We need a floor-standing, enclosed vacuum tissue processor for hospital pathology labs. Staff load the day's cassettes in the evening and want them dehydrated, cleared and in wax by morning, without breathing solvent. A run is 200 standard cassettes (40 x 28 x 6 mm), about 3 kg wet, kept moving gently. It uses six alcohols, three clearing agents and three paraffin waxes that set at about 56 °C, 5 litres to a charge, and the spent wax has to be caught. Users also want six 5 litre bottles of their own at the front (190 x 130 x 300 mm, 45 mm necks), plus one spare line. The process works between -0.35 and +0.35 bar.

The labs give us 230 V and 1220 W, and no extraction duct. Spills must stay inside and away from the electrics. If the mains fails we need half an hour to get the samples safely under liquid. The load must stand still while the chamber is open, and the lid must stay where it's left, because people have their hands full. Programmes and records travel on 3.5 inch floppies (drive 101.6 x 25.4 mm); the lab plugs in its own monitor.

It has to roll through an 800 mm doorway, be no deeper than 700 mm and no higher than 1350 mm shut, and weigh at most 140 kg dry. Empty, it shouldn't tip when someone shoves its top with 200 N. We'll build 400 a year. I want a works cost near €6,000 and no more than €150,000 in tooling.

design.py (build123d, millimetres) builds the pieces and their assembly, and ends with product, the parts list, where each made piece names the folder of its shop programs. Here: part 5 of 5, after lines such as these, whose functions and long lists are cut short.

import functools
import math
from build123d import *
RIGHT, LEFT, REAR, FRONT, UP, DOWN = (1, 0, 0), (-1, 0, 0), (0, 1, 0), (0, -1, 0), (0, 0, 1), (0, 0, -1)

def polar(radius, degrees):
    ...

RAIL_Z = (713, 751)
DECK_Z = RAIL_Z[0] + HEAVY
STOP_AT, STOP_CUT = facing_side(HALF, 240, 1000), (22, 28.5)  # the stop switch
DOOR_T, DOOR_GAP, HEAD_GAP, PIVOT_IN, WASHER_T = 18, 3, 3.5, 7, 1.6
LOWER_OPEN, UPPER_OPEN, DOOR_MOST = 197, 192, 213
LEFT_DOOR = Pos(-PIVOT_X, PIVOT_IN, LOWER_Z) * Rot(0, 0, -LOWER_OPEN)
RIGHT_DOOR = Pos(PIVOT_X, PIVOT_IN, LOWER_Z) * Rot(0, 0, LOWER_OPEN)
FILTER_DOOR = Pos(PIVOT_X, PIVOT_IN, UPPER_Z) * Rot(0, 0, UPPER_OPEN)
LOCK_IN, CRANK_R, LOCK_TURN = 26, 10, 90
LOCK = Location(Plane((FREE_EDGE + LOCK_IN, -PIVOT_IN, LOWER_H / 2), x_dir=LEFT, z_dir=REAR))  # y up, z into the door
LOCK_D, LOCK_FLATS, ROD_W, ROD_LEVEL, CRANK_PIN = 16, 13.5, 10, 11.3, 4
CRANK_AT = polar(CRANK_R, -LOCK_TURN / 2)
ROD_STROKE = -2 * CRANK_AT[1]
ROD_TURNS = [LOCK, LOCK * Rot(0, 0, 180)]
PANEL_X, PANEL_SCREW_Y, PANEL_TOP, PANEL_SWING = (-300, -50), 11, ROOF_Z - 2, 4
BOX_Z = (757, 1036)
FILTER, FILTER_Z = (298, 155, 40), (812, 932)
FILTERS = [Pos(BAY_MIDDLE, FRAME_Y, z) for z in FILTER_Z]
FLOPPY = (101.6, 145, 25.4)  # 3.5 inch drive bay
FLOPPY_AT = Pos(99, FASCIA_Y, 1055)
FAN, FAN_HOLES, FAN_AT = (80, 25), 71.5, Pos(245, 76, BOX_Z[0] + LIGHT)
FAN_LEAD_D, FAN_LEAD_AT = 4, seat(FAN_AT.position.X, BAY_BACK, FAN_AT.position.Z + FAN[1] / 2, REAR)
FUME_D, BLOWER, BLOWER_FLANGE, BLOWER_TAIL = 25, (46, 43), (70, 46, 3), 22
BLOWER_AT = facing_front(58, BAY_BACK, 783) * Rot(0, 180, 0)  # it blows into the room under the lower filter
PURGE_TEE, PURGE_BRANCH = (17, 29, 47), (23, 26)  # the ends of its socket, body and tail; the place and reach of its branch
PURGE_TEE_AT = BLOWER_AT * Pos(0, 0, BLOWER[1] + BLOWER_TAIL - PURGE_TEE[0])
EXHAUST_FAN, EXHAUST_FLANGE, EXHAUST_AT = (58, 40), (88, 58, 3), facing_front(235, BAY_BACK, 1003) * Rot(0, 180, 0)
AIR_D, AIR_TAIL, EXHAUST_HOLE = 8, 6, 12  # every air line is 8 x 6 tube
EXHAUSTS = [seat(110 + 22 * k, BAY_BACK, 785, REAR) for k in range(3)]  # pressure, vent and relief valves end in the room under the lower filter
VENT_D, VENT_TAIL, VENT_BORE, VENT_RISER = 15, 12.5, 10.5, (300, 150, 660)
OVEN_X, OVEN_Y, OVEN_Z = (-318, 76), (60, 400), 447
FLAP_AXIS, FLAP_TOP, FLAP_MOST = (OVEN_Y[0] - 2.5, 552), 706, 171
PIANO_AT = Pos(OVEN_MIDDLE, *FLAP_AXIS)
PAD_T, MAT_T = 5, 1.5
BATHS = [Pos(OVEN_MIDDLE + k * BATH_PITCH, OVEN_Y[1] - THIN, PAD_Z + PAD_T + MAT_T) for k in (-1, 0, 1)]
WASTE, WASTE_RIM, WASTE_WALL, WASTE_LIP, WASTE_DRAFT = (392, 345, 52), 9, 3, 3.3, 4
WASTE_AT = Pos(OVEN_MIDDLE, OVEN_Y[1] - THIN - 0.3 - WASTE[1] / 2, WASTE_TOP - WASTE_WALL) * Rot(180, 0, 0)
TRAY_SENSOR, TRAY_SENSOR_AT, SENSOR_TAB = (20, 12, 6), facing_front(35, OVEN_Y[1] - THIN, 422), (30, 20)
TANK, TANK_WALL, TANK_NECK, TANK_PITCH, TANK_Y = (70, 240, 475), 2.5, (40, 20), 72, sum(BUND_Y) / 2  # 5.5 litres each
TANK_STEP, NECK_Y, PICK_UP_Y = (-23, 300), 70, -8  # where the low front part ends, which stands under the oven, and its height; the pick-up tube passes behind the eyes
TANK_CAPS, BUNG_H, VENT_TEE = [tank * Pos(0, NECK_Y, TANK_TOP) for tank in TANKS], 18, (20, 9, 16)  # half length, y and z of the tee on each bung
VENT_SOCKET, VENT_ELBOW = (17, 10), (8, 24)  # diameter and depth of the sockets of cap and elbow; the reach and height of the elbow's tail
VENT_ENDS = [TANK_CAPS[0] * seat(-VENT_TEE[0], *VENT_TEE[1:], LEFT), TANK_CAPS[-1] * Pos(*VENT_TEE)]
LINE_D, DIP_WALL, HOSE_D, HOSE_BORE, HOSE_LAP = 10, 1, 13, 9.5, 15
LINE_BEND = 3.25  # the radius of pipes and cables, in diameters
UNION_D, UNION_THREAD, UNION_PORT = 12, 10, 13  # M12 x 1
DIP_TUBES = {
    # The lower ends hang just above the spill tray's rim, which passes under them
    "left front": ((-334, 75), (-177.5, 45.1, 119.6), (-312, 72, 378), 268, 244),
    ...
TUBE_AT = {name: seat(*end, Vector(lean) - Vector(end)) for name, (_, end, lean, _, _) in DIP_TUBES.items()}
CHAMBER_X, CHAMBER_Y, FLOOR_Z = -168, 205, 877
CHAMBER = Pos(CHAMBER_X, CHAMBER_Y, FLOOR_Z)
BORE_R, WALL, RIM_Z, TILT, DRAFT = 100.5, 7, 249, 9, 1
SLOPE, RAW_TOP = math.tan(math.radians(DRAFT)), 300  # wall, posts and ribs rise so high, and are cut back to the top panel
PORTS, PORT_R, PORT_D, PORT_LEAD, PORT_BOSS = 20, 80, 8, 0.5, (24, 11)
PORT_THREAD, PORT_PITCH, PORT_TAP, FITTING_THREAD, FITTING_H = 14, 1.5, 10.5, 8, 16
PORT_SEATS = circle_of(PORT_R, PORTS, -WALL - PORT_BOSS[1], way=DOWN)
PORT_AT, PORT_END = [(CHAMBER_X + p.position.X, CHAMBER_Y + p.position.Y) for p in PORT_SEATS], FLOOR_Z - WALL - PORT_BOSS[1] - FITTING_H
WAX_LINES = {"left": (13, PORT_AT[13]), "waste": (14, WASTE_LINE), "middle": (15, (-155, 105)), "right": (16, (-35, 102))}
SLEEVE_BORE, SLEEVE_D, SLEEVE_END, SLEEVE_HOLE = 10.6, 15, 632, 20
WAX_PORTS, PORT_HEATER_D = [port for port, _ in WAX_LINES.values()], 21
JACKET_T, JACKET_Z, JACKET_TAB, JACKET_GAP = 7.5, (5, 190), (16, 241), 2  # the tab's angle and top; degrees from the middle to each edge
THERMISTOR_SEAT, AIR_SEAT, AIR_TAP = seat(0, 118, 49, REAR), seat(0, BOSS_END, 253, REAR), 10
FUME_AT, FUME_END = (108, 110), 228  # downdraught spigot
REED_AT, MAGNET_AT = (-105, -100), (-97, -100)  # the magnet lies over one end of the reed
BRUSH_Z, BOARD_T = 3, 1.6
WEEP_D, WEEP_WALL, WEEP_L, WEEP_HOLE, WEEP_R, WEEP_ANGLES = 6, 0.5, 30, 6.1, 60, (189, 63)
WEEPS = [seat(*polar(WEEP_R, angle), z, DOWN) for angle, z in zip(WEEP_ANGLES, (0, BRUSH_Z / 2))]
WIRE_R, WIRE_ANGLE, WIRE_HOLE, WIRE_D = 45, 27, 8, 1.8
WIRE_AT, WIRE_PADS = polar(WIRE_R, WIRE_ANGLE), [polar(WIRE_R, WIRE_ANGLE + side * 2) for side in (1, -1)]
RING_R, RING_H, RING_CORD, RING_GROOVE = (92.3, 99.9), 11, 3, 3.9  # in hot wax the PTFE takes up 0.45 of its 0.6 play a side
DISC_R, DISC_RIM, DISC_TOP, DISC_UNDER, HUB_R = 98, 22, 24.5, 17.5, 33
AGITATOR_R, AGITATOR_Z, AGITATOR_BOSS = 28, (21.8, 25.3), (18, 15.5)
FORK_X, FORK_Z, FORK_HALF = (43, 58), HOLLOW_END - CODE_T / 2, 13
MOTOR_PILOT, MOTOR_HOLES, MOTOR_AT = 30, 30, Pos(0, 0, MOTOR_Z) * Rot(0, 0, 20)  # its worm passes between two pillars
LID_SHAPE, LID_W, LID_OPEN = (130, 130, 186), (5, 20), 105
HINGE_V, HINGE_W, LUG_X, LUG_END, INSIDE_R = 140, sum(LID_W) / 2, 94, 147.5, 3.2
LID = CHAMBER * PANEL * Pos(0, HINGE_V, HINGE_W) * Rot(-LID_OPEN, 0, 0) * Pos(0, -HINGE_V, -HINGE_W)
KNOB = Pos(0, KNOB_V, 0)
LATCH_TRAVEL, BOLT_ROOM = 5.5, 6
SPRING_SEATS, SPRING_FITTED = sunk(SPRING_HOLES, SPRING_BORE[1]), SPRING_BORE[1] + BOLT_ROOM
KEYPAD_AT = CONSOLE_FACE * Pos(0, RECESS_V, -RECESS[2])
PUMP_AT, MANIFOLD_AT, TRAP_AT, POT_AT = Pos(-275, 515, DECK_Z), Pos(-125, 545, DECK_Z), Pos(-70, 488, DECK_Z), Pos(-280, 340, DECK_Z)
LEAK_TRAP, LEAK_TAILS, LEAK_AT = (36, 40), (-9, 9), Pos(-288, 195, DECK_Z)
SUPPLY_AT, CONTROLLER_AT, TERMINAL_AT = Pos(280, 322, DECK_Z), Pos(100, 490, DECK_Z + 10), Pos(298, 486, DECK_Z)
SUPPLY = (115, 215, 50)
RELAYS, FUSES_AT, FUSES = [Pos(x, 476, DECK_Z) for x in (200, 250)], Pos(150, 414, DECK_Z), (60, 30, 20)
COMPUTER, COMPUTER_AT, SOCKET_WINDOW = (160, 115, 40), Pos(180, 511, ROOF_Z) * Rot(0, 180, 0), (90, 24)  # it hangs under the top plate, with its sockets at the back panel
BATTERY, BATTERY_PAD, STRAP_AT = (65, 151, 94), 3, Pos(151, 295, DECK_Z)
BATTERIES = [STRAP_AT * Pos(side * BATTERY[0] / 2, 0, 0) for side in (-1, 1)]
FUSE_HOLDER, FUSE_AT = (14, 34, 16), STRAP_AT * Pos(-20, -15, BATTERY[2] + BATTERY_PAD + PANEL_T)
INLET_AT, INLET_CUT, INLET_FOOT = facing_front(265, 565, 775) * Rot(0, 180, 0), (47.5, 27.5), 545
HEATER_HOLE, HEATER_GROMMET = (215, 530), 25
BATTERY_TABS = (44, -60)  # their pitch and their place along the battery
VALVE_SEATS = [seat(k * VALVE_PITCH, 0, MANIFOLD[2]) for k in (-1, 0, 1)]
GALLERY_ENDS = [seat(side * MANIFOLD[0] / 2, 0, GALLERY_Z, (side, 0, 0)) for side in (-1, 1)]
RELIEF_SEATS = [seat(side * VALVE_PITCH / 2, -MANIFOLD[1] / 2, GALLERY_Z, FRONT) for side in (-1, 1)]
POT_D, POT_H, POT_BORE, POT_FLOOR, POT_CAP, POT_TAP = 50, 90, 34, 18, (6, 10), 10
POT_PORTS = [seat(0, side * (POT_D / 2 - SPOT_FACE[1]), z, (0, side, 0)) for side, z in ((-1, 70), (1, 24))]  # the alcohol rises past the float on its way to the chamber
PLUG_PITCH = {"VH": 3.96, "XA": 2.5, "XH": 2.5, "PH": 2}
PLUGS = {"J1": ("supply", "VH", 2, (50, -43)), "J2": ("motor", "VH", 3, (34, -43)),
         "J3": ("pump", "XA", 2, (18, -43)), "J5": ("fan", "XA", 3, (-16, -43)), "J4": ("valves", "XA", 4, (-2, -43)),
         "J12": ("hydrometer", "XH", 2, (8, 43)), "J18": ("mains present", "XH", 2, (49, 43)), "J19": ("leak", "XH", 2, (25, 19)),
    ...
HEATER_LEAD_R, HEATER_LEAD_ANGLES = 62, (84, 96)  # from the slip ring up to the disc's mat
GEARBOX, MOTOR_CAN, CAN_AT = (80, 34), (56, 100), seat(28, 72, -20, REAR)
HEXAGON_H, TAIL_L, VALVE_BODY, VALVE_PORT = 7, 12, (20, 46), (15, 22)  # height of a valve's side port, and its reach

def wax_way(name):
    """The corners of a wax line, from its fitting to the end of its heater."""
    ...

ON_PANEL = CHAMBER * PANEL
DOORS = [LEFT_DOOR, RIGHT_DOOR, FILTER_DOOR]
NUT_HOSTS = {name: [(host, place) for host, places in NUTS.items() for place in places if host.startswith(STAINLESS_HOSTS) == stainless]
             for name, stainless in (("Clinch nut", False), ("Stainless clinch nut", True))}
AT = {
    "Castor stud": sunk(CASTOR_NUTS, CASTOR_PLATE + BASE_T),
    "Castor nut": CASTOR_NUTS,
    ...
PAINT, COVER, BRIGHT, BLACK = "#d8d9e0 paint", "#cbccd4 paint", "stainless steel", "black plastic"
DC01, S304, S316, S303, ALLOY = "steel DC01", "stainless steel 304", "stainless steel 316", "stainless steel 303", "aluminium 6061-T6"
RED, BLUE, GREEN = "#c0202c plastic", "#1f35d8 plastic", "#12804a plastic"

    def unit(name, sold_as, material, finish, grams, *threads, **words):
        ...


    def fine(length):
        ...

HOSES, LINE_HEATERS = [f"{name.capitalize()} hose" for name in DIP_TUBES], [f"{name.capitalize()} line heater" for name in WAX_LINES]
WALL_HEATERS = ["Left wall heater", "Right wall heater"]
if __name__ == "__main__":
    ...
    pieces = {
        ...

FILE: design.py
        **unit("Fume blower", "brushless in-line blower 24 V 7 W, 200 l/min, flanged", "PBT", BLACK, 70),  # fans, blower and pump are drawn without their running parts
        **unit("Keypad", "self-adhesive membrane keypad, 8 keys, I2C", "polyester", "#d9dbe6 plastic", 45),
        **unit("Air pump", "diaphragm vacuum and pressure pump 24 V 30 W, 15 l/min, with suppression", "aluminium", "aluminium", 1500),
        **unit("Vapour trap", "vapour trap, 150 ml catch pot with two 6 mm tails", "PP", "white plastic", 110),
        **unit("Solenoid valve", "3/2 solenoid valve 24 V 4 W, M10 x 1 stem, FKM", "brass", BLACK, 95, fine(7)),
        **unit("Vent valve", "2/2 solenoid valve, normally open, 24 V 4 W, M10 x 1 stem, FKM", "brass", BLACK, 90, fine(7)),
        **unit("Relief valve", "pressure relief valve 0.45 bar, M10 x 1, with 6 mm outlet tail, FKM", "brass", "brass", 20, fine(7)),
        **unit("Vacuum relief valve", "vacuum relief valve -0.4 bar, M10 x 1, with inlet filter, FKM", "brass", "brass", 18, fine(7)),
        **unit("Pressure transducer", "pressure transducer 0 to 2 bar absolute, 5 V, M10 x 1", S316, BRIGHT, 45, fine(7)),
        **unit("Float switch", "reed float switch with a weighted float, M10 x 1", "PP", "white plastic", 22, fine(sum(POT_CAP))),
        **unit("Power supply", "enclosed power supply 230 V to 24 V 480 W with battery charger, low-voltage cut-off and mains-present contact", "aluminium", "aluminium", 1300),
        **unit("Battery", "sealed lead-acid battery 12 V 7 Ah", "ABS", "dark grey plastic", 2300),
        **unit("Battery fuse", "blade fuse 20 A in a self-adhesive holder", "PA6", BLACK, 8),
        **unit("Heater relay", "three-channel solid state relay 230 V AC 3 x 5 A, control 3 to 32 V DC", "PBT", BLACK, 95),
        **unit("DC heater relay", "three-channel solid state relay 60 V DC 3 x 10 A, control 3 to 32 V DC", "PBT", BLACK, 95),
        **unit("Fuse block", "covered blade fuse block 32 V with negative bus, 5 ways: 10, 7.5, 7.5, 3 and 2 A", "PBT", BLACK, 60),
        **unit("Stop switch", "snap-in rocker switch 31 x 25, two-pole, 24 V DC 20 A", "PA6", RED, 14),
        **unit("Computer", "fanless embedded PC 24 V 12 W with floppy interface, VGA and serial ports, clock, sounder and alarm contact", "aluminium", "aluminium", 650),
        **unit("Terminal block", "covered terminal block, 6 ways, 250 V 15 A", "PBT", BLACK, 45),
        **unit("Mains inlet", "snap-in mains entry module: C14 inlet, two-pole switch and fuse, 10 A, for 2 mm sheet", "PA6", BLACK, 28),
        **unit("Earth tag", "ring terminal M4, 1.5 mm2", "copper", "tin", 1), **unit("Earth washer", "toothed lock washer DIN 6798 A 4.3", "spring steel", "zinc steel", 0.1),
    }

    # ------------------------------------------------------------ bodies and joins

    def n(name, *numbers):
        """Names of copies: those numbered, or all of a fastener."""
        return [f"{name}-{k}" for k in numbers or range(1, len(AT[name]) + 1)]

    def one(*names):
        return [f"{name}-1" for name in names]

    def every(name, count):
        return n(name, *range(1, count + 1))

    def joined(how, host, *copies):
        return [[copy, host, how] for copy in copies]

    def paired(how, copies, hosts):
        return [[copy, host, how] for copy, host in zip(copies, hosts)]

    TUBES = ["Black dip tube-1", "Black dip tube-2", "Red dip tube-1", "Blue dip tube-1", "Long blue dip tube-1", "Long red dip tube-1", "Green dip tube-1"]
    CAPS = ["Green bottle cap-1", "Green bottle cap-2", "Red bottle cap-1", "Blue bottle cap-1", "Blue bottle cap-2", "Red bottle cap-2"]
    bodies = {
        "frame": one("Base"),
        "valve": [*one("Valve disc", "Port seal", "Seal backing", "Port O-ring", "Disc heater", "Slip ring board", "Inner track", "Outer track", "Hollow shaft", "Hub O-ring", "Shaft seal", "Preload washer", "Preload nut", "Nut set screw", "Coded disc"),
                  *n("Slip ring screw"), *n("Disc screw"), *n("Dowel"), *n("Code screw"), *every("Bearing outer ring", 2)],
        "agitator": [*one("Drive shaft", "Seal race", "Key", "Coupling", "Gear motor shaft", "Agitator", "Agitator screw"), *every("Bearing inner ring", 2), *every("Circlip", 2),
                     *n("Coupling screw"), *n("Prong"), *one("Basket carrier", "Lifting stem", "Basket plate"), *every("Basket floor", 6), *every("Basket wall", 6)],
        "lid": [*one("Lid frame", "Glass cushion", "Window", "Lid gasket", "Clamp plate", "Lid magnet"), *n("Lid screw"), *every("Torque insert housing", 2)],
        "latch": [*one("Latch knob", "Latch bolt", "Latch screw"), *every("Latch spring", 2)],
        "left door": one("Left door", "Door lip"),
        "right door": [*one("Right door", "Chart pocket", "Pocket spacer", "Reference guide", "Spare key", "Lock barrel", "Lock nut"), *every("Guide stud", 4), *n("Rod screw")],
        "lock": one("Lock plug", "Lock crank"),
        "upper rod": n("Lock rod", 1),
        "lower rod": n("Lock rod", 2),
        "filter door": [*one("Filter door", "Hinge barrel", "Door catch"), *n("Catch screw", 1, 2)],
        "wax flap": one("Wax flap", "Flap handle", "Moving hinge leaf"),
        "waste tray": one("Waste wax tray"),
        "lower filter": one("Filter frame", "Filter bed"),
        "upper filter": ["Filter frame-2", "Filter bed-2"],
    }
    joins = [
        # laps are spot welded; butt seams are stitched by MIG, or by TIG in stainless
        *joined("weld", "Base-1", *every("Base stiffener", 2), *one("Bulkhead", "Left side", "Right side")),
        *[j for side in one("Left side", "Right side") for j in joined("weld", side, *one("Bulkhead", "Deck", "Rail", "Top plate"))],
        *joined("weld", "Rail-1", *every("Pivot boss", 3)), *joined("weld", "Divider-1", *one("Deck", "Top plate")),
        # what holds liquid is welded all along (TIG in stainless), dressed and leak tested: kerb, divider to deck, wax baths, spill tray and bund
        *joined("weld", "Kerb-1", *one("Deck", "Divider")), *paired("weld", every("Bath side", 6), n("Bath wrap", 1, 1, 2, 2, 3, 3)),
        *joined("weld", "Spill tray-1", *every("Spill tray end", 2)), *joined("weld", "Bund-1", *every("Bund end", 2)),
        # so is the filter box, to its sides, shelves and fascia, since the room under the lower filter holds raw vapour
        *[j for side in every("Filter box side", 2) for j in joined("weld", side, "Filter box-1", *every("Filter shelf", 2))],
        *joined("weld", "Filter box-1", "Filter fascia-1", *every("Filter shelf", 2)),
        # spot welded or stitched, like the carcass
        ["Door lip-1", "Left door-1", "weld"], ["Hinge barrel-1", "Filter door-1", "weld"], *joined("weld", "Right door-1", *every("Guide stud", 4)),
        *joined("weld", "Oven shell-1", *one("Oven front", "Oven back"), *every("Tray runner", 2)),
        ["Fixed hinge leaf-1", "Oven front-1", "weld"], *joined("weld", "Wax flap-1", *one("Moving hinge leaf", "Flap handle")),
        *paired("weld", every("Basket wall", 6), every("Basket floor", 6)), ["Lifting stem-1", "Basket carrier-1", "weld"],
        *[[f"{name}-{k}", host, "press"] for name, seats in NUT_HOSTS.items() for k, (host, _) in enumerate(seats, 1)],
        *joined("press", "Deck-1", *n("Board nut")), ["Slot edging-1", "Deck-1", "glue"], ["Window edging-1", "Divider-1", "glue"], ["Battery fuse-1", "Battery strap-1", "glue"],
        *joined("snap", "Filter box-1", *n("Exhaust grommet"), "Fan lead grommet-1", "Duct grommet-2", "Vent line grommet-3"),
        *joined("snap", "Deck-1", "Duct grommet-1", "Vent line grommet-2"), ["Vent line grommet-1", "Bulkhead-1", "snap"],
        *joined("press", "Bay duct-1", *n("Duct grommet")), ["Exhaust duct-1", "Exhaust fan-1", "press"], ["Duct clamp-1", "Exhaust duct-1", "clamp"], ["Purge tee-1", "Fume blower-1", "press"],
        ["Vent cap-1", "Tank cap-1", "press"], ["Vent elbow-1", "Tank cap-9", "press"], ["Tray sensor-1", "Oven back-1", "glue"],
        *paired("clamp", n("Port heater"), n("Wax port fitting")), *joined("glue", "Vessel-1", *one(*WALL_HEATERS), *n("Weep tube")),
        *paired("clamp", n("Hose clamp"), sorted(2 * one(*HOSES), key=one(*HOSES).index)),
        *paired("press", one(*LINE_HEATERS), n("Wax line grommet")), *joined("press", "Top plate-1", *n("Panel pin")),
        *joined("glue", "Right door-1", *one("Pocket spacer", "Spare key")), ["Chart pocket-1", "Pocket spacer-1", "glue"], ["Reference guide-1", "Pocket spacer-1", "rests"],  # the spacer is self-adhesive and the key is taped on
        *joined("press", "Base-1", *n("Castor stud")), *joined("snap", "Deck-1", *n("Wax line grommet"), "Heater cable grommet-1"), *joined("snap", "Top plate-1", *n("Lead grommet")),
        *joined("glue", "Filter fascia-1", *one("Rating plate", "Serial plate", "Filter seal")),
        *joined("glue", "Top cover-1", "Console-1", *every("Short cover post", 5), *every("Tall cover post", 2)), ["Keypad-1", "Console-1", "glue"],
        ["Oven pad-1", "Oven shell-1", "glue"], ["Battery pad-1", "Battery strap-1", "glue"], *paired("glue", every("Bath heater", 3), every("Bath wrap", 3)),
        ["Spill tray-1", "Base-1", "rests"], ["Bottle floor-1", "Spill tray-1", "rests"],
        ["Bund-1", "Base-1", "rests"], *joined("rests", "Bund-1", *every("Reagent tank", 9)), *paired("press", every("Tank cap", 9), every("Reagent tank", 9)),
        *paired("press", one(*HOSES), every("Deck union", 7)), *paired("press", TUBES, one(*HOSES)), *paired("press", every("Cap bush", 6), TUBES), *paired("press", every("Cap bush", 6), CAPS),
        ["Lid switch-1", "Vessel-1", "glue"], ["Wire seal-1", "Vessel-1", "press"],
        *joined("solder", "Brush plate-1", *n("Brush")), *joined("solder", "Slip ring board-1", *one("Inner track", "Outer track")),
        *joined("glue", "Valve disc-1", *one("Disc heater", "Seal backing")), ["Dowel-1", "Valve disc-1", "press"],  # the port seal floats on its pilot and dowel
        *joined("press", "Hollow shaft-1", *n("Dowel", 2, 3), *every("Bearing outer ring", 2), "Shaft seal-1"),
        *joined("press", "Drive shaft-1", "Key-1", *every("Bearing inner ring", 2)), ["Seal race-1", "Drive shaft-1", "glue"],  # retaining compound, which seals it too
        *joined("weld", "Agitator-1", *n("Prong")),
        ["Basket carrier-1", "Agitator-1", "rests"], *joined("rests", "Basket carrier-1", *n("Basket floor", 1, 2)),
        *paired("rests", n("Basket floor", 3, 4, 5, 6), every("Basket wall", 4)), *[["Basket plate-1", wall, "rests"] for wall in n("Basket wall", 5, 6)],
        ["Lock crank-1", "Lock plug-1", "press"],  # as sold, the crank is screwed to a square on the plug
        ["Lid magnet-1", "Lid frame-1", "glue"], ["Mains inlet-1", "Inlet bracket-1", "snap"], ["Stop switch-1", "Right side-1", "snap"],
        *joined("press", "Lid frame-1", *every("Torque insert housing", 2)), *joined("press", "Hinge bar-1", *every("Torque insert shaft", 2)),
    ]

    # ------------------------------------------------------------ joints

    def point(frame, x=0.0, y=0.0, z=0.0):
        return list((frame * Pos(x, y, z)).position)

    def axis(frame):
        return list(frame.z_axis.direction)

    def joint(name, kind, on, at, way, limits=None, **words):
        return {"name": name, "type": kind, "on": on, "moves": name, "at": list(at), "axis": list(way), **({"range": limits} if limits else {}), **words}

    DOOR_LOCK, LATCH = RIGHT_DOOR * LOCK, LID * KNOB

    joints = [
        joint("agitator", "hinge", "frame", point(CHAMBER), UP),
        joint("valve", "hinge", "frame", point(CHAMBER), UP),
        joint("lid", "hinge", "frame", point(ON_PANEL, 0, HINGE_V, HINGE_W), RIGHT, [0, LID_OPEN], holds_by=one("Torque insert housing", "Torque insert shaft"), after={"latch": LATCH_TRAVEL}),
        joint("latch", "slide", "lid", point(LATCH), LATCH.y_axis.direction, [0, LATCH_TRAVEL]),
        joint("left door", "hinge", "frame", point(LEFT_DOOR), UP, [LOWER_OPEN - DOOR_MOST, LOWER_OPEN]),
        joint("right door", "hinge", "frame", point(RIGHT_DOOR), DOWN, [LOWER_OPEN - DOOR_MOST, LOWER_OPEN]),
        joint("filter door", "hinge", "frame", point(FILTER_DOOR), DOWN, [UPPER_OPEN - DOOR_MOST, UPPER_OPEN]),
        joint("lock", "hinge", "right door", point(DOOR_LOCK), axis(DOOR_LOCK), [0, LOCK_TURN]),
        joint("upper rod", "slide", "right door", point(DOOR_LOCK), UP, [0, ROD_STROKE]),
        joint("lower rod", "slide", "right door", point(DOOR_LOCK), DOWN, [0, ROD_STROKE]),
        joint("wax flap", "hinge", "frame", point(PIANO_AT), RIGHT, [0, FLAP_MOST], holds_by=one("Magnetic catch", "Wax flap")),
        joint("waste tray", "slide", "frame", point(WASTE_AT), FRONT, [0, WASTE[1] + 10], comes_out=True),
        joint("lower filter", "slide", "frame", point(FILTERS[0]), FRONT, [0, FILTER[1] + 10], comes_out=True),
        joint("upper filter", "slide", "frame", point(FILTERS[1]), FRONT, [0, FILTER[1] + 10], comes_out=True),
    ]
    stops = [
        {"joint": "lid", "at": 0, "between": one("Lid frame", "Hinge bar")},
        {"joint": "lid", "at": LID_OPEN, "between": one("Lid gasket", "Vessel")},
        *[{"joint": "latch", "at": end, "between": one("Latch knob", "Lid frame")} for end in (0, LATCH_TRAVEL)],
        {"joint": "left door", "at": LOWER_OPEN, "between": one("Left door", "Spill tray")},
        {"joint": "right door", "at": LOWER_OPEN, "between": one("Right door", "Spill tray")},
        {"joint": "filter door", "at": UPPER_OPEN, "between": one("Door catch", "Filter fascia")},
        {"joint": "wax flap", "at": 0, "between": one("Wax flap", "Oven shell")},
    ]
    springs = [{"copy": f"Latch spring-{k}", "from": ["latch", point(LID * place)], "to": ["lid", point(LID * place, 0, 0, SPRING_FITTED)]} for k, place in enumerate(SPRING_SEATS, 1)]
    loops = [{"type": "slot", "between": [rod, "lock"], "at": point(RIGHT_DOOR * turn, *CRANK_AT, ROD_LEVEL + 1), "axis": axis(DOOR_LOCK), "along": list(DOOR_LOCK.x_axis.direction)}
             for rod, turn in zip(("upper rod", "lower rod"), ROD_TURNS)]

    # ------------------------------------------------------------ order of assembly

    def put(copies, way=None, travel=60):
        copies = [copies] if isinstance(copies, str) else list(copies)
        return {"put": copies, **({"from": list(way), "travel": travel} if way else {})}

    def led(copies, *moves):
        return {**put(copies), "path": [list(move) for move in moves]}

    def fit(name, *numbers, travel=25, then=()):
        """Fasteners, each along its own axis; those that point the same way share a step. Inside the cabinet, then gives the rest of the way."""
        ways = {}
        for copy in n(name, *numbers):
            ways.setdefault(tuple(round(v, 5) + 0 for v in axis(AT[name][int(copy.rpartition("-")[2]) - 1])), []).append(copy)
        return [led(copies, Vector(way) * travel, *then) if then else put(copies, way, travel) for way, copies in ways.items()]

    def nuts(*hosts):
        return [put(f"{name}-{k}", axis(place), 5) for name, seats in NUT_HOSTS.items() for k, (host, place) in enumerate(seats, 1) if host in hosts]

    def group(name, *steps):
        return {"group": name, "steps": list(steps)}

    def along(frame, x, y, z):
        return list((frame * Pos(x, y, z)).position - frame.position)

    INTO_LID, OFF_LID, OFF_PANEL, OFF_DOOR = along(LID, 0, 0, -1), axis(LID), axis(ON_PANEL), axis(DOOR_LOCK)
    OUT_BACK, OUT_FRONT, OVERHEAD = [(0, 0, 45), (0, 420, 0)], (0, -400, 0), [(0, 0, 125), (0, 420, 0)]
    order = [
        *[group(name, put(f"{name}-1"), *nuts(f"{name}-1")) for name in ("Bulkhead", "Left side", "Right side", "Divider", "Oven back", "Oven shell", "Filter box")],
        group("Top plate", put("Top plate-1"), *nuts("Top plate-1"), put(n("Panel pin"), UP, 15)),
        group("Deck", put("Deck-1"), *nuts("Deck-1"), *fit("Board nut")), group("Rail", put("Rail-1"), put(every("Pivot boss", 3), REAR, 25)),
        put("Base-1"), put(every("Base stiffener", 2), DOWN, 30), put("@Bulkhead", UP), put("@Left side", LEFT), put("@Deck", RIGHT, 720), put("@Divider", UP), put("Kerb-1", UP),
        put("@Right side", RIGHT), put("@Rail", FRONT), put("@Top plate", UP),
        *fit("Castor stud", travel=15), *[put([f"Castor fork-{k}", f"Castor wheel-{k}"], DOWN) for k in range(1, 5)], *fit("Castor nut", travel=8), *fit("Blanking screw", 1),
        *fit("Wax line grommet", then=OUT_BACK), led("Heater cable grommet-1", *OUT_BACK), *fit("Lead grommet"),
        *fit("Vent line grommet", 1), led(["Vent line grommet-2", "Duct grommet-1"], OUT_BACK[0], OUT_FRONT),
        led("Slot edging-1", *OUT_BACK), led("Window edging-1", (60, 0, 0), OUT_BACK[1]), put("Stop switch-1", RIGHT, 30),

        group("cap", put("Hydrometer cap-1"), put("Cap O-ring-1", DOWN, 10), put("Float switch-1", DOWN, 20)),
        group("hydrometer", put("Hydrometer pot-1"), *fit("Hose barb"), put("@cap", UP, 70), *fit("Hydrometer screw")),
        led("Leak trap-1", *OUT_BACK), led("@hydrometer", *OUT_BACK), *fit("Pot screw"), led(n("Deck union", 1, 2), (0, 0, 70), (30, 0, 0), OUT_FRONT), led(n("Deck union", 3, 4, 5, 6, 7), (0, 0, 70), OUT_FRONT),
        *fit("Union nut", 1, 2, travel=30, then=[(30, 0, 0), OUT_FRONT]), *fit("Union nut", 3, 4, 5, 6, 7, travel=30, then=[OUT_FRONT]),
        group("manifold", put("Air manifold-1"), put("Air barb-1", RIGHT, 15), put("Pressure transducer-1", LEFT, 15), *fit("Solenoid valve"), *fit("Vent valve"), put(one("Relief valve", "Vacuum relief valve"), FRONT, 15)),
        led("Air pump-1", (20, 0, 0), *OUT_BACK), led("Vapour trap-1", *OUT_BACK), led("@manifold", *OUT_BACK), *fit("Manifold screw", travel=35, then=OVERHEAD),
        led("Power supply-1", (-20, 0, 0), *OUT_BACK), led("Battery-1", *OUT_BACK), led("Battery-2", *OUT_BACK),
        group("strap", put("Battery strap-1"), put("Battery pad-1", DOWN, 100), put("Battery fuse-1", UP, 10)), led("@strap", (0, 0, 110), (0, 420, 0)),
        led("Fuse block-1", *OUT_BACK), led(one("DC heater relay", "Heater relay"), *OUT_BACK), led("Terminal block-1", *OUT_BACK), led(n("Earth tag", 1, 2, 3), (0, 0, 25), (-10, 0, 0), *OUT_BACK),
        *[step for name in ("Earth washer", "Earth screw") for step in fit(name, 1, 2, 3, travel=30, then=[(-10, 0, 0), *OVERHEAD])],
        group("inlet", put("Inlet bracket-1"), put("Mains inlet-1", REAR, 35)), led("@inlet", *OUT_BACK), *fit("Deck screw", travel=12, then=OVERHEAD),
        *fit("Board standoff", then=OUT_BACK), led("Controller board-1", *OUT_BACK), *fit("Board screw", then=OUT_BACK),
        *[group(hose, put(f"{hose}-1"), *fit("Hose clamp", 2 * k - 1, travel=15), put(f"Hose clamp-{2 * k}", along(place, 0, 0, -1), 15))
          for k, (hose, place) in enumerate(zip(HOSES, TUBE_AT.values()), 1)],
        *[led(f"@{hose}", (0, 0, -20), (40, 0, 0), OUT_FRONT) for hose in HOSES[1::-1]], *[put(f"@{hose}", DOWN, 20) for hose in HOSES[2:]],

        *[group(f"bath {k}", put(f"Bath wrap-{k}"), put(f"Bath side-{2 * k - 1}", LEFT), put(f"Bath side-{2 * k}", RIGHT), *nuts(f"Bath wrap-{k}"), put(f"Bath heater-{k}", DOWN)) for k in (1, 2, 3)],
        group("flap", put("Wax flap-1"), put("Flap handle-1", FRONT), put(one("Fixed hinge leaf", "Moving hinge leaf"), FRONT), put("Oven front-1", REAR)),
        group("oven", put("@Oven shell"), put("@Oven back", REAR), put("Tray runner-1", LEFT), put("Tray runner-2", RIGHT), put("@flap", FRONT),
              led("Oven pad-1", (0, 0, 270)), led("@bath 1", (0, -14, 0), (40, 0, 0), (0, 0, 270)), led("@bath 3", (0, -14, 0), (-40, 0, 0), (0, 0, 270)), led("@bath 2", (0, -14, 0), (0, 0, 270)),
              *fit("Bath screw"), *[step for name in ("Earth tag", "Earth washer", "Earth screw") for step in fit(name, 4, 5, 6, 7)],
              led("Tray sensor-1", (0, -5, 0), (0, 0, -30)), led("Magnetic catch-1", (-30, 5, 0), (0, 0, 90)), *fit("Catch screw", 3, 4)),
        put("@oven", FRONT, 420), *fit("Oven screw", then=OVERHEAD), *[led(f"{name}-1", (0, 0, 130), OUT_FRONT) for name in LINE_HEATERS[::-1]],

        group("slip ring", put("Slip ring board-1"), put(one("Inner track", "Outer track"), DOWN, 10)),
        group("agitator", put("Agitator-1"), *fit("Prong")),
        group("rotor", put("Hollow shaft-1"), *fit("Dowel", 2, 3, travel=10), put("Drive shaft-1", UP, 90),
              put(["Bearing inner ring-1", "Bearing outer ring-1"], DOWN, 60), put(["Bearing inner ring-2", "Bearing outer ring-2"], UP, 35),
              put("Circlip-1", DOWN, 50), put("Circlip-2", UP, 25), put("Seal race-1", UP, 25), put("Shaft seal-1", UP, 20), put("Hub O-ring-1", UP, 10), put("Valve disc-1", UP, 25), *fit("Disc screw"),
              put("Disc heater-1", DOWN, 90), put("@slip ring", DOWN, 90), *fit("Slip ring screw"),
              *fit("Dowel", 1, travel=10), put(one("Port O-ring", "Seal backing"), DOWN, 90), put("Port seal-1", DOWN, 90),
              put("@agitator", UP, 15), put("Agitator screw-1", UP, 20), put("Key-1", RIGHT, 10)),
        group("rim ring", put("Rim ring-1"), put("Wall O-ring-1", UP, 12), put("Floor O-ring-1", DOWN, 10)),
        group("brush plate", put("Brush plate-1"), *fit("Brush")),
        group("motor", put("Motor plate-1"), put(one("Gear motor", "Gear motor shaft"), DOWN, 30), *fit("Motor screw", 1, 2, 3, 4)),
        group("bolt", put("Latch bolt-1"), put(every("Latch spring", 2), along(LID, 0, 1, 0), 25)),
        group("lid", put("Lid frame-1"), put("Glass cushion-1", INTO_LID, 20), put("Window-1", INTO_LID, 20), put("Lid gasket-1", INTO_LID, 20), put("Lid magnet-1", INTO_LID, 10),
              put("Clamp plate-1", INTO_LID, 15), *fit("Lid screw"), put("@bolt", INTO_LID, 15), put("Latch knob-1", OFF_LID, 25), put("Latch screw-1", INTO_LID, 20),
              put("Hinge bar-1", along(LID, 0, 1, 0), 40), *[put([f"Torque insert housing-{k}", f"Torque insert shaft-{k}"], way, 55) for k, way in ((1, LEFT), (2, RIGHT))]),
        group("chamber", put("Vessel-1"), *fit("Post insert", travel=15), *[led(name, (side * 30, 0, 0), (0, 0, -270)) for name, side in zip(one(*WALL_HEATERS), (-1, 1))],
              put("Wire seal-1", UP, 20), *fit("Weep tube"), put("Cover plate-1", DOWN, 30), *fit("Brush plate spacer", travel=300), put("@brush plate", UP, 300), *fit("Floor screw"),
              put("@rim ring", UP, 300), put("@rotor", UP, 370), put("Thrust ring-1", DOWN), put("Preload washer-1", DOWN), put("Preload nut-1", DOWN), put("Nut set screw-1", LEFT, 10),
              put("Sensor bracket-1", DOWN), *fit("Bracket screw", 1, 2), put("Coded disc-1", DOWN), *fit("Code screw"), put("Valve encoder fork-1", FRONT, 70), *fit("Bracket screw", 3, 4),
              *fit("Port fitting"), *fit("Wax port fitting"), *fit("Port heater"),
              *fit("Motor pillar"), put("Coupling-1", DOWN, 30), put("@motor", DOWN, 30), *fit("Motor screw", 5, 6, 7, 8, travel=50), *fit("Coupling screw", travel=10),
              *fit("Level sensor", travel=35), put("Sensor strip-1", REAR, 15), *fit("Strip screw"), put("Thermistor-1", REAR, 25), put("Air fitting-1", REAR, 15),
              put("Lid switch-1", along(ON_PANEL, 0, 0, -1), 15), put("Keeper-1", OFF_PANEL, 20), put("@lid", OFF_PANEL, 40), *fit("Panel washer", travel=5), *fit("Panel bolt")),
        put("@chamber", UP, 400), *fit("Post screw"),

        group("left door", put("Left door-1"), put("Door lip-1", along(LEFT_DOOR, 0, 1, 0), 30)),
        group("right door", put("Right door-1"), put(every("Guide stud", 4), OFF_DOOR, 25), put(one("Lock barrel", "Lock plug"), along(DOOR_LOCK, 0, 0, -1), 15),
              put("Lock nut-1", OFF_DOOR, 25), put("Lock crank-1", OFF_DOOR, 25), put(every("Lock rod", 2), OFF_DOOR, 25), *fit("Rod screw"),
              put("Spare key-1", OFF_DOOR, 25), put("Pocket spacer-1", OFF_DOOR, 25), put("Reference guide-1", OFF_DOOR, 25), put("Chart pocket-1", OFF_DOOR, 25)),
        group("filter door", put("Filter door-1"), put("Hinge barrel-1", along(FILTER_DOOR, 0, 1, 0), 25), put("Door catch-1", along(FILTER_DOOR, 0, 1, 0), 25), *fit("Catch screw", 1, 2)),
        put(every("Door washer", 3), UP, 10), put("@left door", (-0.7, -0.7, 0)), put("@right door", (0.7, -0.7, 0)), put("@filter door", (0.7, -0.7, 0)),
        put(n("Door washer", 4, 5, 6), FRONT, 20),
        *[step for door, pivots in zip(DOORS, ((1, 3), (2, 4), (5,))) for step in fit("Door pivot", *pivots, travel=15, then=[along(door, 0, 150, 0)])],
        put("Long door pivot-1", UP, 90), *fit("Pivot nut", travel=12),

        group("top cover", put("Top cover-1"), put(every("Short cover post", 5) + every("Tall cover post", 2), DOWN, 110), put("Console-1", UP), put("Keypad-1", axis(KEYPAD_AT), 15)),
        led("@top cover", along(LID, 0, -65, 0), (0, 80, 0), (0, 0, 350)), *fit("Cover screw"),
        group("filter unit", put("@Filter box"), put("Filter box side-1", LEFT), put("Filter box side-2", RIGHT), put(every("Filter shelf", 2), FRONT, 170), put("Filter fascia-1", FRONT),
              led("Filter seal-1", (0, 5, 0), (0, 0, -30), OUT_FRONT), *fit("Exhaust grommet"), put("Fan lead grommet-1", REAR, 25), *fit("Duct grommet", 2), *fit("Vent line grommet", 3),
              put(one("Fume blower", "Exhaust fan"), REAR), *fit("Blower screw", travel=70), put("Purge tee-1", REAR, 25),
              put(one("Rating plate", "Serial plate"), FRONT, 10), led("Fume fan-1", (0, 0, 80), OUT_FRONT), *fit("Fan screw", travel=80, then=[OUT_FRONT]),
              group("floppy", put("Floppy drive-1"), put("Drive cradle-1", RIGHT), put("Drive cradle-2", LEFT), *nuts("Drive cradle-1", "Drive cradle-2"), *fit("Drive screw")),
              put("@floppy", REAR, 180), *fit("Cradle screw")),
        put("@filter unit", FRONT, 290), *fit("Fascia screw"), led("Bay duct-1", (0, 0, -70), OUT_FRONT),
        put(one("Filter frame", "Filter bed"), FRONT, 170), put(["Filter frame-2", "Filter bed-2"], FRONT, 170),
        put("Computer-1", REAR, 130), *fit("Computer screw", travel=45, then=[(0, 120, 0)]),
        group("exhaust duct", put("Exhaust duct-1"), put("Duct clamp-1", FRONT, 20)), put("@exhaust duct", REAR, 360),
        group("front panel", put("Front panel-1"), *nuts("Front panel-1")),
        {**led("@front panel", (0, 0, -9), (0, -40, 0)), "turn": {"at": [0, DOOR_T, PANEL_TOP], "axis": LEFT, "angle": PANEL_SWING}}, *fit("Panel screw", travel=50),

        *[group(f"dip tube {k}", put(tube), put(f"Cap bush-{k}", axis(place), 130), put(cap, axis(place), 130)) for k, (tube, cap, place) in enumerate(zip(TUBES, CAPS, TUBE_AT.values()), 1)],
        *[led(f"@dip tube {k}" if k <= len(CAPS) else TUBES[-1], along(place, 0, 0, -HOSE_LAP - 6), OUT_FRONT) for k, place in reversed(list(enumerate(TUBE_AT.values(), 1)))],
        group("spill tray", put("Spill tray-1"), *nuts("Spill tray-1"), put("Spill tray end-1", LEFT), put("Spill tray end-2", RIGHT), *fit("Blanking screw", 2), put("Bottle floor-1", UP)), put("@spill tray", FRONT, 320),
        put("Waste wax tray-1", FRONT, 420),

        *[group(f"tank {k}", put(f"Reagent tank-{k}"), put(f"Tank cap-{k}", UP, 500)) for k in range(1, 10)],
        group("bund", put("Bund-1"), put("Bund end-1", LEFT), put("Bund end-2", RIGHT), *[put(f"@tank {k}", UP, 530) for k in range(1, 10)],
              put("Vent cap-1", LEFT, 15), put("Vent elbow-1", RIGHT, 15)), put("@bund", REAR, 260),
        put("Back panel-1", REAR), *fit("Back screw"),
        *[group(f"basket {k}", put(f"Basket floor-{k}"), put(f"Basket wall-{k}", UP)) for k in range(1, 7)],
        group("carrier", put("Basket carrier-1"), put("Lifting stem-1", UP, 10)),
        put("@carrier", UP, 290), *[put(f"@basket {k}", UP, 290) for k in range(1, 7)], put("Basket plate-1", UP, 150),
    ]

    # ------------------------------------------------------------ pipes and cables, all

    def run(d, finish, *corners, body="frame"):
        """Straight runs, bent at each corner."""
        points = [Vector(c) for c in corners]
        ways = [(b - a).normalized() for a, b in zip(points, points[1:])]
        through = [(points[0], ways[0])]
        for corner, before, after in zip(points[1:], ways, ways[1:]):
            lead = LINE_BEND * d * math.tan(math.radians(before.get_angle(after)) / 2)
            through += [(corner - before * lead, before), (corner + after * lead, after)]
        return {"d": d, "finish": finish, "through": [[body, list(p), list(w)] for p, w in [*through, (points[-1], ways[-1])]]}

    def rise(at, level):
        """From a terminal straight up or down to a level."""
        return [tuple(at), (at[0], at[1], level)]

    def drop(at, level):
        return rise(at, level)[::-1]

    def port(k, level):
        return rise((*PORT_AT[k], PORT_END), level)

    def plug(ref, level, pin=None):
        _, series, ways, (x, y) = PLUGS[ref]
        return rise(point(CONTROLLER_AT, x + PLUG_PITCH[series] * ((ways - 1) / 2 if pin is None else pin - 1), y, BOARD_T), level)

    def tank_line(k):
        return [(SLOT_X[k], TANK_Y, RAIL_Z[0] - 45), point(TANK_CAPS[k], 0, PICK_UP_Y, BUNG_H + 32), point(TANK_CAPS[k], 0, PICK_UP_Y, BUNG_H)]

    def vent_tee(k, side):
        return point(TANK_CAPS[k], side * VENT_TEE[0], *VENT_TEE[1:])

    def on_chamber(radius, angle, z):
        return point(CHAMBER, *polar(radius, angle), z)

    def collar(k, reach=0):
        """A point on the outer side of a port heater."""
        return on_chamber(PORT_R + PORT_HEATER_D / 2 + reach, 360 * k / PORTS, PORT_END - FLOOR_Z + 4)

    def jacket(angle, reach=0):
        """A point on a wall heater, near its foot."""
        z = JACKET_Z[0] + 10
        return on_chamber(BORE_R + WALL + z * SLOPE + JACKET_T + reach, angle, z)

    def union_line(k, name, *corners):
        """From a port down to the deck and along it, by those corners, to a bottle's union."""
        x, y = DIP_TUBES[name][0]
        return liquid(*port(k, LOW), *[(u, v, LOW) for u, v in corners], (x + math.copysign(50, -x), y, LOW), (x + math.copysign(14, -x), y, LOW))

    def exhaust(k, *corners):
        """From those corners over the divider's window sill into the room under the filters."""
        end, level = point(EXHAUSTS[k], 0, 0, -8), 960 + 12 * k
        return air(*corners[:-1], *rise(corners[-1], level), (end[0], 300, level), *drop((end[0], 214, end[2]), level), end)

    def liquid(*corners):
        return run(LINE_D, "white plastic", *corners)

    def air(*corners):
        return run(AIR_D, "clear", *corners)

    def vent(*corners):
        return run(VENT_D, "clear", *corners)

    def lead(d, *corners, **words):
        return run(d, "grey rubber", *corners, **words)

    def down_to_bath(k, hole, level):
        x, y = point(BATHS[k], 0, 7)[:2]
        return [(*hole, level), (hole[0], y + 8, level), (x, y + 8, level), (x, y, OVEN_Z + 60), point(BATHS[k], 0, 7, 5)]

    def to_brush_plate(side, level):
        x, y, _ = point(CHAMBER, *WIRE_PADS[side < 0])
        return [(20, 436 + 2 * side, level), (-36 - 2 * side, 410, level), (-52 - 2 * side, 264 + side, FLOOR_Z - 29), *drop((x, y, FLOOR_Z + BRUSH_Z), FLOOR_Z - 29)]

    LOW, TANK_LEVEL, BATH_END, SLEEVE_LEVEL = DECK_Z + UNION_PORT, 800, OVEN_Z + 22, DECK_Z + 7
    EARTH_HOLE, NTC_HOLES = (HEATER_HOLE[0] + 5, HEATER_HOLE[1] + 5), [(HEATER_HOLE[0] + x, HEATER_HOLE[1] + y) for x, y in ((-5, 4.5), (0, 6.5), (0, -7))]
    TRAY_HOLE, TRAY_LEAD = (HEATER_HOLE[0] + 4.5, HEATER_HOLE[1] - 6.5), point(TRAY_SENSOR_AT, TRAY_SENSOR[0] / 2, 0, TRAY_SENSOR[2] / 2)
    DROPS = [at for _, at in WAX_LINES.values()]
    SLOT_X, LANES = [POT_AT.position.X, *(CHAMBER_X + 25 * k for k in range(-3, 5))], range(123, 176, 13)
    POT_IN, POT_OUT = (point(POT_AT * place, 0, 0, HEXAGON_H + TAIL_L) for place in POT_PORTS)
    TRAP_IN, TRAP_OUT = (point(TRAP_AT, x, 0, 116) for x in (-12, 12))
    PUMP_IN, PUMP_OUT = (point(PUMP_AT, 42, y, 87) for y in (-12, 12))
    VALVE_PORTS, VALVE_TOPS, COILS = ([point(MANIFOLD_AT * Pos(place.position), 0, y, z) for place in VALVE_SEATS]
                                      for y, z in ((-VALVE_PORT[1], VALVE_PORT[0]), (0, HEXAGON_H + VALVE_BODY[1] + TAIL_L), (-VALVE_BODY[0] / 2, 40)))
    AIR_PORT, RELIEF_TAIL = point(CHAMBER * AIR_SEAT, 0, 0, FITTING_H), point(MANIFOLD_AT * RELIEF_SEATS[0], 0, 0, HEXAGON_H + 16 + TAIL_L)
    GALLERY, GAUGE = point(MANIFOLD_AT * GALLERY_ENDS[1], 0, 0, HEXAGON_H + TAIL_L), point(MANIFOLD_AT * GALLERY_ENDS[0], 0, 0, HEXAGON_H + 22)
    FUME_IN, FUME_OUT = point(CHAMBER, *FUME_AT, FUME_END), point(PURGE_TEE_AT, 0, 0, PURGE_TEE[2])
    WEEP_END, PURGE_END = point(CHAMBER * WEEPS[0], 0, 0, WEEP_L), point(PURGE_TEE_AT, 0, PURGE_BRANCH[1], PURGE_BRANCH[0])
    LEAK_IN, LEAK_OUT = (point(LEAK_AT, 0, y, LEAK_TRAP[1] + TAIL_L) for y in LEAK_TAILS)
    VENT_OUT = point(VENT_ENDS[1], VENT_ELBOW[0], 0, VENT_ELBOW[1])
    PROBE, REED, FLOAT_LEAD = point(CHAMBER * THERMISTOR_SEAT, 0, 0, HEXAGON_H + 6), point(ON_PANEL, *REED_AT, -WALL - 6), point(POT_AT, 0, 0, POT_H + POT_CAP[0])
    MOTOR_LEADS = [point(CHAMBER * MOTOR_AT, CAN_AT.position.X + x, CAN_AT.position.Y + MOTOR_CAN[1] + y, CAN_AT.position.Z) for x in (8, -8) for y in (24, 0)]
    LEVEL_ENDS = [point(place, 0, 0, 6) for place in AT["Level sensor"]]
    CELL_TABS = [point(place, side * BATTERY_TABS[0] / 2, BATTERY_TABS[1], BATTERY[2] + 6) for place in BATTERIES for side in (-1, 1)]
    FAN_LEAD, FLOPPY_LEADS = point(FAN_AT, 0, FAN[0] / 2, FAN[1] / 2), [point(FLOPPY_AT, x, FLOPPY[1], -2) for x in (10, 38)]
    STOP_TABS = [point(STOP_AT, x, y, -22) for x in (-5, 5) for y in (-6, 6)]
    LIVE, NEUTRAL, EARTH = (point(INLET_AT, x, y, -26) for x, y in ((8, 0), (-8, -10), (-18, 0)))

    def terminal(y, x=0):
        return point(TERMINAL_AT, x, y, 17)

    def supply(x, y):
        return point(SUPPLY_AT, x, y, SUPPLY[2])

    def tag(k):
        return point(AT["Earth tag"][k], -15, 0, 5)

    def fuse(y):
        return point(FUSE_AT, 0, y, FUSE_HOLDER[2])

    def fuses(x, y=0):
        return point(FUSES_AT, x, y, FUSES[2])

    def computer(x):
        return point(COMPUTER_AT, x, -COMPUTER[1] / 2, COMPUTER[2] / 2)

    def to_computer(x):
        x, y, z = computer(x)
        return [*drop((x, y - 20, z), 960), (x, y, z)]

    def to_stop(k):
        x, y, z = STOP_TABS[k]
        return [*drop((x - 14 - 8 * (k % 2), y, z), 870 + 8 * k), (x, y, z)]

    def sleeve(k, toward):
        """A point on a line heater's skin."""
        middle = Vector(*DROPS[k], SLEEVE_LEVEL)
        return tuple(middle + (Vector(*toward, SLEEVE_LEVEL) - middle).normalized() * SLEEVE_D / 2)

    def relay_at(k, x, y):
        return point(RELAYS[k], x, y, 23)

    # Rails:  230 V, 10 A fused and switched in the inlet -> terminal block -> supply, and through the heater relay's three channels the three 250 W bath mats.
    #         Earth: inlet -> deck; deck -> terminal block and supply; deck -> oven -> each bath; each on a screw of its own, on masked metal.
    #         24 V, 20 A from the supply (17 A with everything on), backed by two 12 V 7 Ah batteries behind a 20 A fuse. One pole of the stop switch cuts this rail, and with it
    #         motor, pump, valves and every heater relay's control; the other isolates the batteries.
    #         Fuse block: 10 A -> controller J1; 7.5 A -> DC relay, brushes, slip ring, 100 W disc mat; 7.5 A -> DC relay, two 60 W wall mats;
    #         3 A -> DC relay, four 8 W line heaters and four 4 W port heaters; 2 A -> computer.
    #         5 V, 1 A from the controller's converter -> sensors, keypad and the relays' inputs. The computer feeds the floppy drive.
    # Loads:  gear motor 2.8 A, limited to 3.2 A, DRV8874 bridge, J2; its encoder J15; valve fork J7. Pump 1.3 A, MOSFET, J3. Air valves J4, both fans and blower J5: a MOSFET each.
    #         Disc mat, wall mats, line and port heaters, and each bath: a relay channel of its own, J6. One bath always waits, to stay within the mains' 1220 W.
    # Inputs: levels J8; thermistors of chamber and middle bath J9, of the outer baths J17; pressure J10; hydrometer J12; keypad J13; mains present J18;
    #         leak trap J19, which stops the run and the disc mat; waste tray J20.
    #         Lid switch J11: it enables the bridge in hardware, so that the baskets stand still while the lid is open.
    #         Computer J14, RS-232 through the board's transceiver: it holds programmes, clock, screen output, alarm and the floppy drive's 34-way interface.
    cables = [
        # nine tanks, the first through the hydrometer
        liquid(*port(10, POT_IN[2]), (POT_IN[0], POT_IN[1] - 28, POT_IN[2]), POT_IN), liquid(POT_OUT, (POT_OUT[0], TANK_Y + 4, POT_OUT[2]), *tank_line(0)),
        *[liquid(*port(10 - k, TANK_LEVEL), (SLOT_X[k], TANK_Y, TANK_LEVEL), *tank_line(k)) for k in range(1, 9)],
        # their vent line, from the capped tee of the first to the elbow on the last, and on to the filters
        *[vent(vent_tee(k, 1), vent_tee(k + 1, -1)) for k in range(8)],
        vent(*rise(VENT_OUT, VENT_RISER[2]), (VENT_RISER[0], 400, VENT_RISER[2]), *rise(VENT_RISER, BOX_Z[0] + 18)),
        # the slip ring's room drains to the leak trap, and is purged through it to the blower
        air(*rise(WEEP_END, 820), *drop(LEAK_IN, 800)),
        air(*rise(LEAK_OUT, 865), (-290, 290, 865), (CHAMBER_X, 335, 865), (-60, 322, 865), (PURGE_END[0], 322, 865), *drop(PURGE_END, 865)),
        # seven bottles
        union_line(11, "left rear"), union_line(12, "left front"),
        *[union_line(k, name, (-40, lane), (10, lane)) for k, name, lane in zip((17, 18, 19, 0, 1), ("middle red", "right blue", "middle blue", "right green", "right red"), LANES)],
        # three wax baths and the waste wax tray
        *[liquid(*wax_way(name)[:-1], (*at, OVEN_Z - 1 if name == "waste" else BATH_END)) for name, (_, at) in WAX_LINES.items()],
        # vessel, trap, manifold; vacuum and pressure valves to the pump; the pressure, vent and relief valves exhaust under the filters
        air(AIR_PORT, *rise((CHAMBER_X, 390, AIR_PORT[2]), 930), *drop(TRAP_IN, 880)), air(*rise(TRAP_OUT, 865), *drop((GALLERY[0] + 27, *GALLERY[1:]), 865), GALLERY),
        air(VALVE_PORTS[0], (VALVE_PORTS[0][0], 478, VALVE_PORTS[0][2]), (-205, *PUMP_IN[1:]), PUMP_IN),
        air(VALVE_PORTS[1], (VALVE_PORTS[1][0], 478, VALVE_PORTS[1][2]), (-128, 490, 820), (-185, *PUMP_OUT[1:]), PUMP_OUT),
        exhaust(0, VALVE_TOPS[1]), exhaust(1, VALVE_TOPS[2]), exhaust(2, RELIEF_TAIL, (RELIEF_TAIL[0], RELIEF_TAIL[1] - 27, RELIEF_TAIL[2])),
        run(FUME_D, "black rubber", *rise(FUME_IN, 960), (FUME_OUT[0], 390, FUME_OUT[2]), FUME_OUT),
        # mains
        run(3, "brown rubber", LIVE, (LIVE[0], terminal(23)[1], LIVE[2]), *drop(terminal(23), LIVE[2])),
        run(3, "blue rubber", NEUTRAL, (NEUTRAL[0], terminal(14)[1], NEUTRAL[2]), *drop(terminal(14), NEUTRAL[2])),
        run(3, "green rubber", EARTH, (EARTH[0], 522, EARTH[2]), *drop(tag(0), EARTH[2])),
        run(3, "green rubber", *rise(tag(1), 752), *drop(terminal(-12), 752)),
        run(3, "green rubber", *rise(tag(2), 745), (312, 532, 745), *drop((*EARTH_HOLE, tag(3)[2]), 745), (tag(3)[0], 440, tag(3)[2]), tag(3)),
        *[run(3, "green rubber", a, (a[0], 424, a[2]), (b[0], 424, b[2]), b) for a, b in ((tag(3), tag(6)), (tag(6), tag(5)), (tag(5), tag(4)))],
        lead(6, *rise(terminal(-23), 795), *drop(supply(25, 85), 795)),
        lead(6, *rise(terminal(0), 762), *drop(relay_at(1, 10, 0), 762)),
        *[lead(5, *rise(relay_at(1, 6 * k - 18, 12), 815 + 7 * k), (*hole, 815 + 7 * k), *down_to_bath(k, hole, 690 - 8 * k))
          for k, hole in enumerate((HEATER_HOLE[0] + x, HEATER_HOLE[1] - 2) for x in (-6, 0, 6))],
        # 24 V
        run(3, "red rubber", *rise(CELL_TABS[0], 855), *drop(fuse(-10), 855)), run(3, "red rubber", *rise(CELL_TABS[1], 832), *drop(CELL_TABS[2], 832)),
        run(3, "red rubber", *rise(fuse(10), 870), *to_stop(0)), run(3, "red rubber", *rise(supply(-35, -80), 878), *to_stop(1)),
        run(3, "black rubber", *rise(CELL_TABS[3], 835), *drop(supply(-47, -80), 835)),
        run(3, "red rubber", *rise(supply(-22, 90), 886), *to_stop(2)), run(3, "red rubber", *rise(fuses(24, -8), 894), *to_stop(3)),
        run(3, "black rubber", *rise(supply(-35, 90), 790), *drop(fuses(24, 8), 790)),
        lead(5, *plug("J1", 790), *drop(fuses(-20), 790)), lead(4, *rise(fuses(14), 900), *to_computer(-20)),
        lead(5, *rise(fuses(0), 802), *drop(relay_at(0, 10, 12), 802)),
        run(WIRE_D, "red rubber", *rise(relay_at(0, -10, 12), 828), *to_brush_plate(1, 828)), run(WIRE_D, "black rubber", *rise(supply(-47, 90), 822), *to_brush_plate(-1, 822)),
        lead(4, *rise(relay_at(0, -10, 2), 838), (20, 420, 838), (-22, 390, 838), *drop((-22, DROPS[3][1] - 30, SLEEVE_LEVEL), 838), sleeve(3, (-22, DROPS[3][1] - 30))),
        *[lead(4, sleeve(k, DROPS[k + 1]), sleeve(k + 1, DROPS[k])) for k in range(3)],
        lead(3, *rise(relay_at(0, -16, 2), collar(0)[2]), (20, 426, collar(0)[2]), (-28, 392, collar(0)[2]), (-28, 90, collar(0)[2]), collar(WAX_PORTS[-1], 30), collar(WAX_PORTS[-1])),
        *[lead(2, collar(a), collar(a, 10), collar(b, 10), collar(b)) for a, b in zip(WAX_PORTS, WAX_PORTS[1:])],
        lead(5, *rise(relay_at(0, -13, -6), jacket(0)[2]), (20, 440, jacket(0)[2]), (-60, 400, jacket(0)[2]), jacket(70, 50), jacket(70)),
        lead(4, jacket(80), jacket(80, 20), jacket(100, 20), jacket(100)),
        *[lead(1.5, *rise(point(CHAMBER, x, y, RING_H), FLOOR_Z + DISC_UNDER - MAT_T), body="valve") for x, y in (polar(HEATER_LEAD_R, a) for a in HEATER_LEAD_ANGLES)],
        # from the controller
        lead(5, *plug("J2", 778), (20, 405, 778), (-60, 400, 778), *MOTOR_LEADS[:2]),
        lead(4, *plug("J15", 786), (-40, 412, 786), (-170, 412, 772), *MOTOR_LEADS[2:]),
        lead(5, *plug("J3", 858), (-20, 455, 858), *drop(point(PUMP_AT, -45, 0, 62), 858)),
        *[lead(4, *plug("J4", 850 - 6 * k, k + 2), (x - 12, 458, 850 - 6 * k), *drop((x, y - 15, z), 850 - 6 * k), (x, y, z)) for k, (x, y, z) in enumerate(COILS)],
        lead(FAN_LEAD_D, *plug("J5", 912), *drop((FAN_LEAD[0], 200, FAN_LEAD[2]), 912), FAN_LEAD),
        lead(4, *plug("J5", 920, 1), *drop(point(EXHAUST_AT, 0, -EXHAUST_FAN[0] / 2, 25), 920)),
        lead(4, *plug("J5", 880, 2), *drop(point(BLOWER_AT, 0, BLOWER[0] / 2, 25), 880)),
        *[lead(4, *plug("J6", 755 + 5 * k, 2.5 + 3.5 * k), (95, 434, 755 + 5 * k), (180, 434, 755 + 5 * k), *drop(relay_at(k, 0, -12), 755 + 5 * k)) for k in range(2)],
        lead(4, *plug("J7", 812), (-45, 425, 812), (-50, 238, 812), *drop(point(CHAMBER, FORK_X[1] - 4, 0, FORK_Z - 6), 812)),
        *[lead(4, *plug("J8", 900 + 6 * k, k + 2), (-20, 515, 900 + 6 * k), *rise((CHAMBER_X + 21, 374 + 6 * k, 900 + 6 * k), end[2]), (CHAMBER_X, 362, end[2]), end) for k, end in enumerate(LEVEL_ENDS)],
        lead(4, *plug("J9", 890, 1.5), (-20, 505, 890), *rise((CHAMBER_X, 355, 890), PROBE[2]), PROBE),

        *[lead(3, *plug(ref, 752 + 4 * k, pin), (180, 550 - 4 * k, 752 + 4 * k), (*hole, 752 + 4 * k), *down_to_bath(k, hole, 665 - 5 * k))
          for k, (ref, pin, hole) in enumerate(zip(("J17", "J9", "J17"), (1.5, 3.5, 3.5), NTC_HOLES))],
        lead(3, *plug("J18", 808), *drop(supply(-10, 100), 808)),
        lead(4, *plug("J10", 880), (-20, 520, 880), *drop((GAUGE[0] - 19, *GAUGE[1:]), 880), GAUGE),
        lead(4, *plug("J11", 1000), (-20, 505, 1000), (-200, 450, 1000), (-315, 330, 1040), (-310, 150, 1040), *drop(REED, 1040)),
        lead(4, *plug("J19", 948), (-20, 470, 948), (-200, 435, 948), (-305, 300, 948), *drop(point(LEAK_AT, -12, 0, LEAK_TRAP[1]), 948)),
        lead(3, *plug("J20", 768), *drop((*TRAY_HOLE, 652), 768), *drop((95, *TRAY_LEAD[1:]), 652), TRAY_LEAD),
        lead(4, *plug("J12", 940), (-20, 500, 940), (-200, 470, 940), *drop(FLOAT_LEAD, 940)),
        lead(4, *plug("J13", 990), *drop(point(KEYPAD_AT), 990)),
        lead(4, *plug("J14", 930), *to_computer(10)),
        # the floppy drive's ribbon and power lead
        *[lead(d, computer(x), (computer(x)[0], 400, end[2]), (end[0], 220, end[2]), end) for d, x, end in zip((1.2, 4), (60, 35), FLOPPY_LEADS)],
    ]

    product = {
        "name": "Excelsior automated tissue processor",
        "yearly": 400,
        "pieces": pieces,
        "bodies": bodies,
        "joins": joins,
        "joints": joints,
        "stops": stops,
        "loops": loops,
        "springs": springs,
        "bends": [one("Lid gasket", "Vessel")],
        # The lost-motion coupling: the valve stays until the drive shaft's lug takes the hollow shaft's teeth along.
        "followers": [{"joint": "valve", "between": one("Hollow shaft", "Drive shaft"), "pushed": True}],
        "drives": [{"joint": "agitator", "by": one("Gear motor", "Gear motor shaft"), "rated": 20, "peak": 22, "speed": 72}],
        "tools": [{"on": "Agitator-1", "at": point(CHAMBER, 0, 0, AGITATOR_Z[1]), "payload_kg": 3}],
        "cables": cables,
        "order": order,
        "carries": [{"on": ["Bottle floor-1"], "newtons": 300}],
        "spec": {"grams": 107000, "volts": 230, "watts": 1220,
                 "hot": {**dict.fromkeys([*every("Bath heater", 3), *one("Disc heater", *WALL_HEATERS)], 75), **dict.fromkeys(one(*LINE_HEATERS), 70), **dict.fromkeys(n("Port heater"), 80)},
                 "loads": [{"in": "Vessel-1", "bar": 0.35}, {"in": "Vessel-1", "bar": -0.4}],
                 "flows": [{"of": "alcohol", "bar": 0.35, "in": point(CHAMBER * PORT_SEATS[0], 0, 0, 6), "out": point(CHAMBER, 0, 0, 200),
                            "open": {"valve": 0}, "shut": {"valve": 180 / PORTS}, "bore": 7}]},
        "show": [
            {"move": {"latch": LATCH_TRAVEL}, "seconds": 0.3}, {"move": {"lid": LID_OPEN, "left door": LOWER_OPEN, "filter door": UPPER_OPEN}, "seconds": 1.3},
            {"move": {"latch": 0}, "seconds": 0.2}, {"move": {"agitator": -40}, "seconds": 0.6},
            {"move": {"agitator": 194, "right door": LOWER_OPEN}, "seconds": 3.3}, {"move": {"lock": LOCK_TURN}, "seconds": 0.5},
        ],
    }
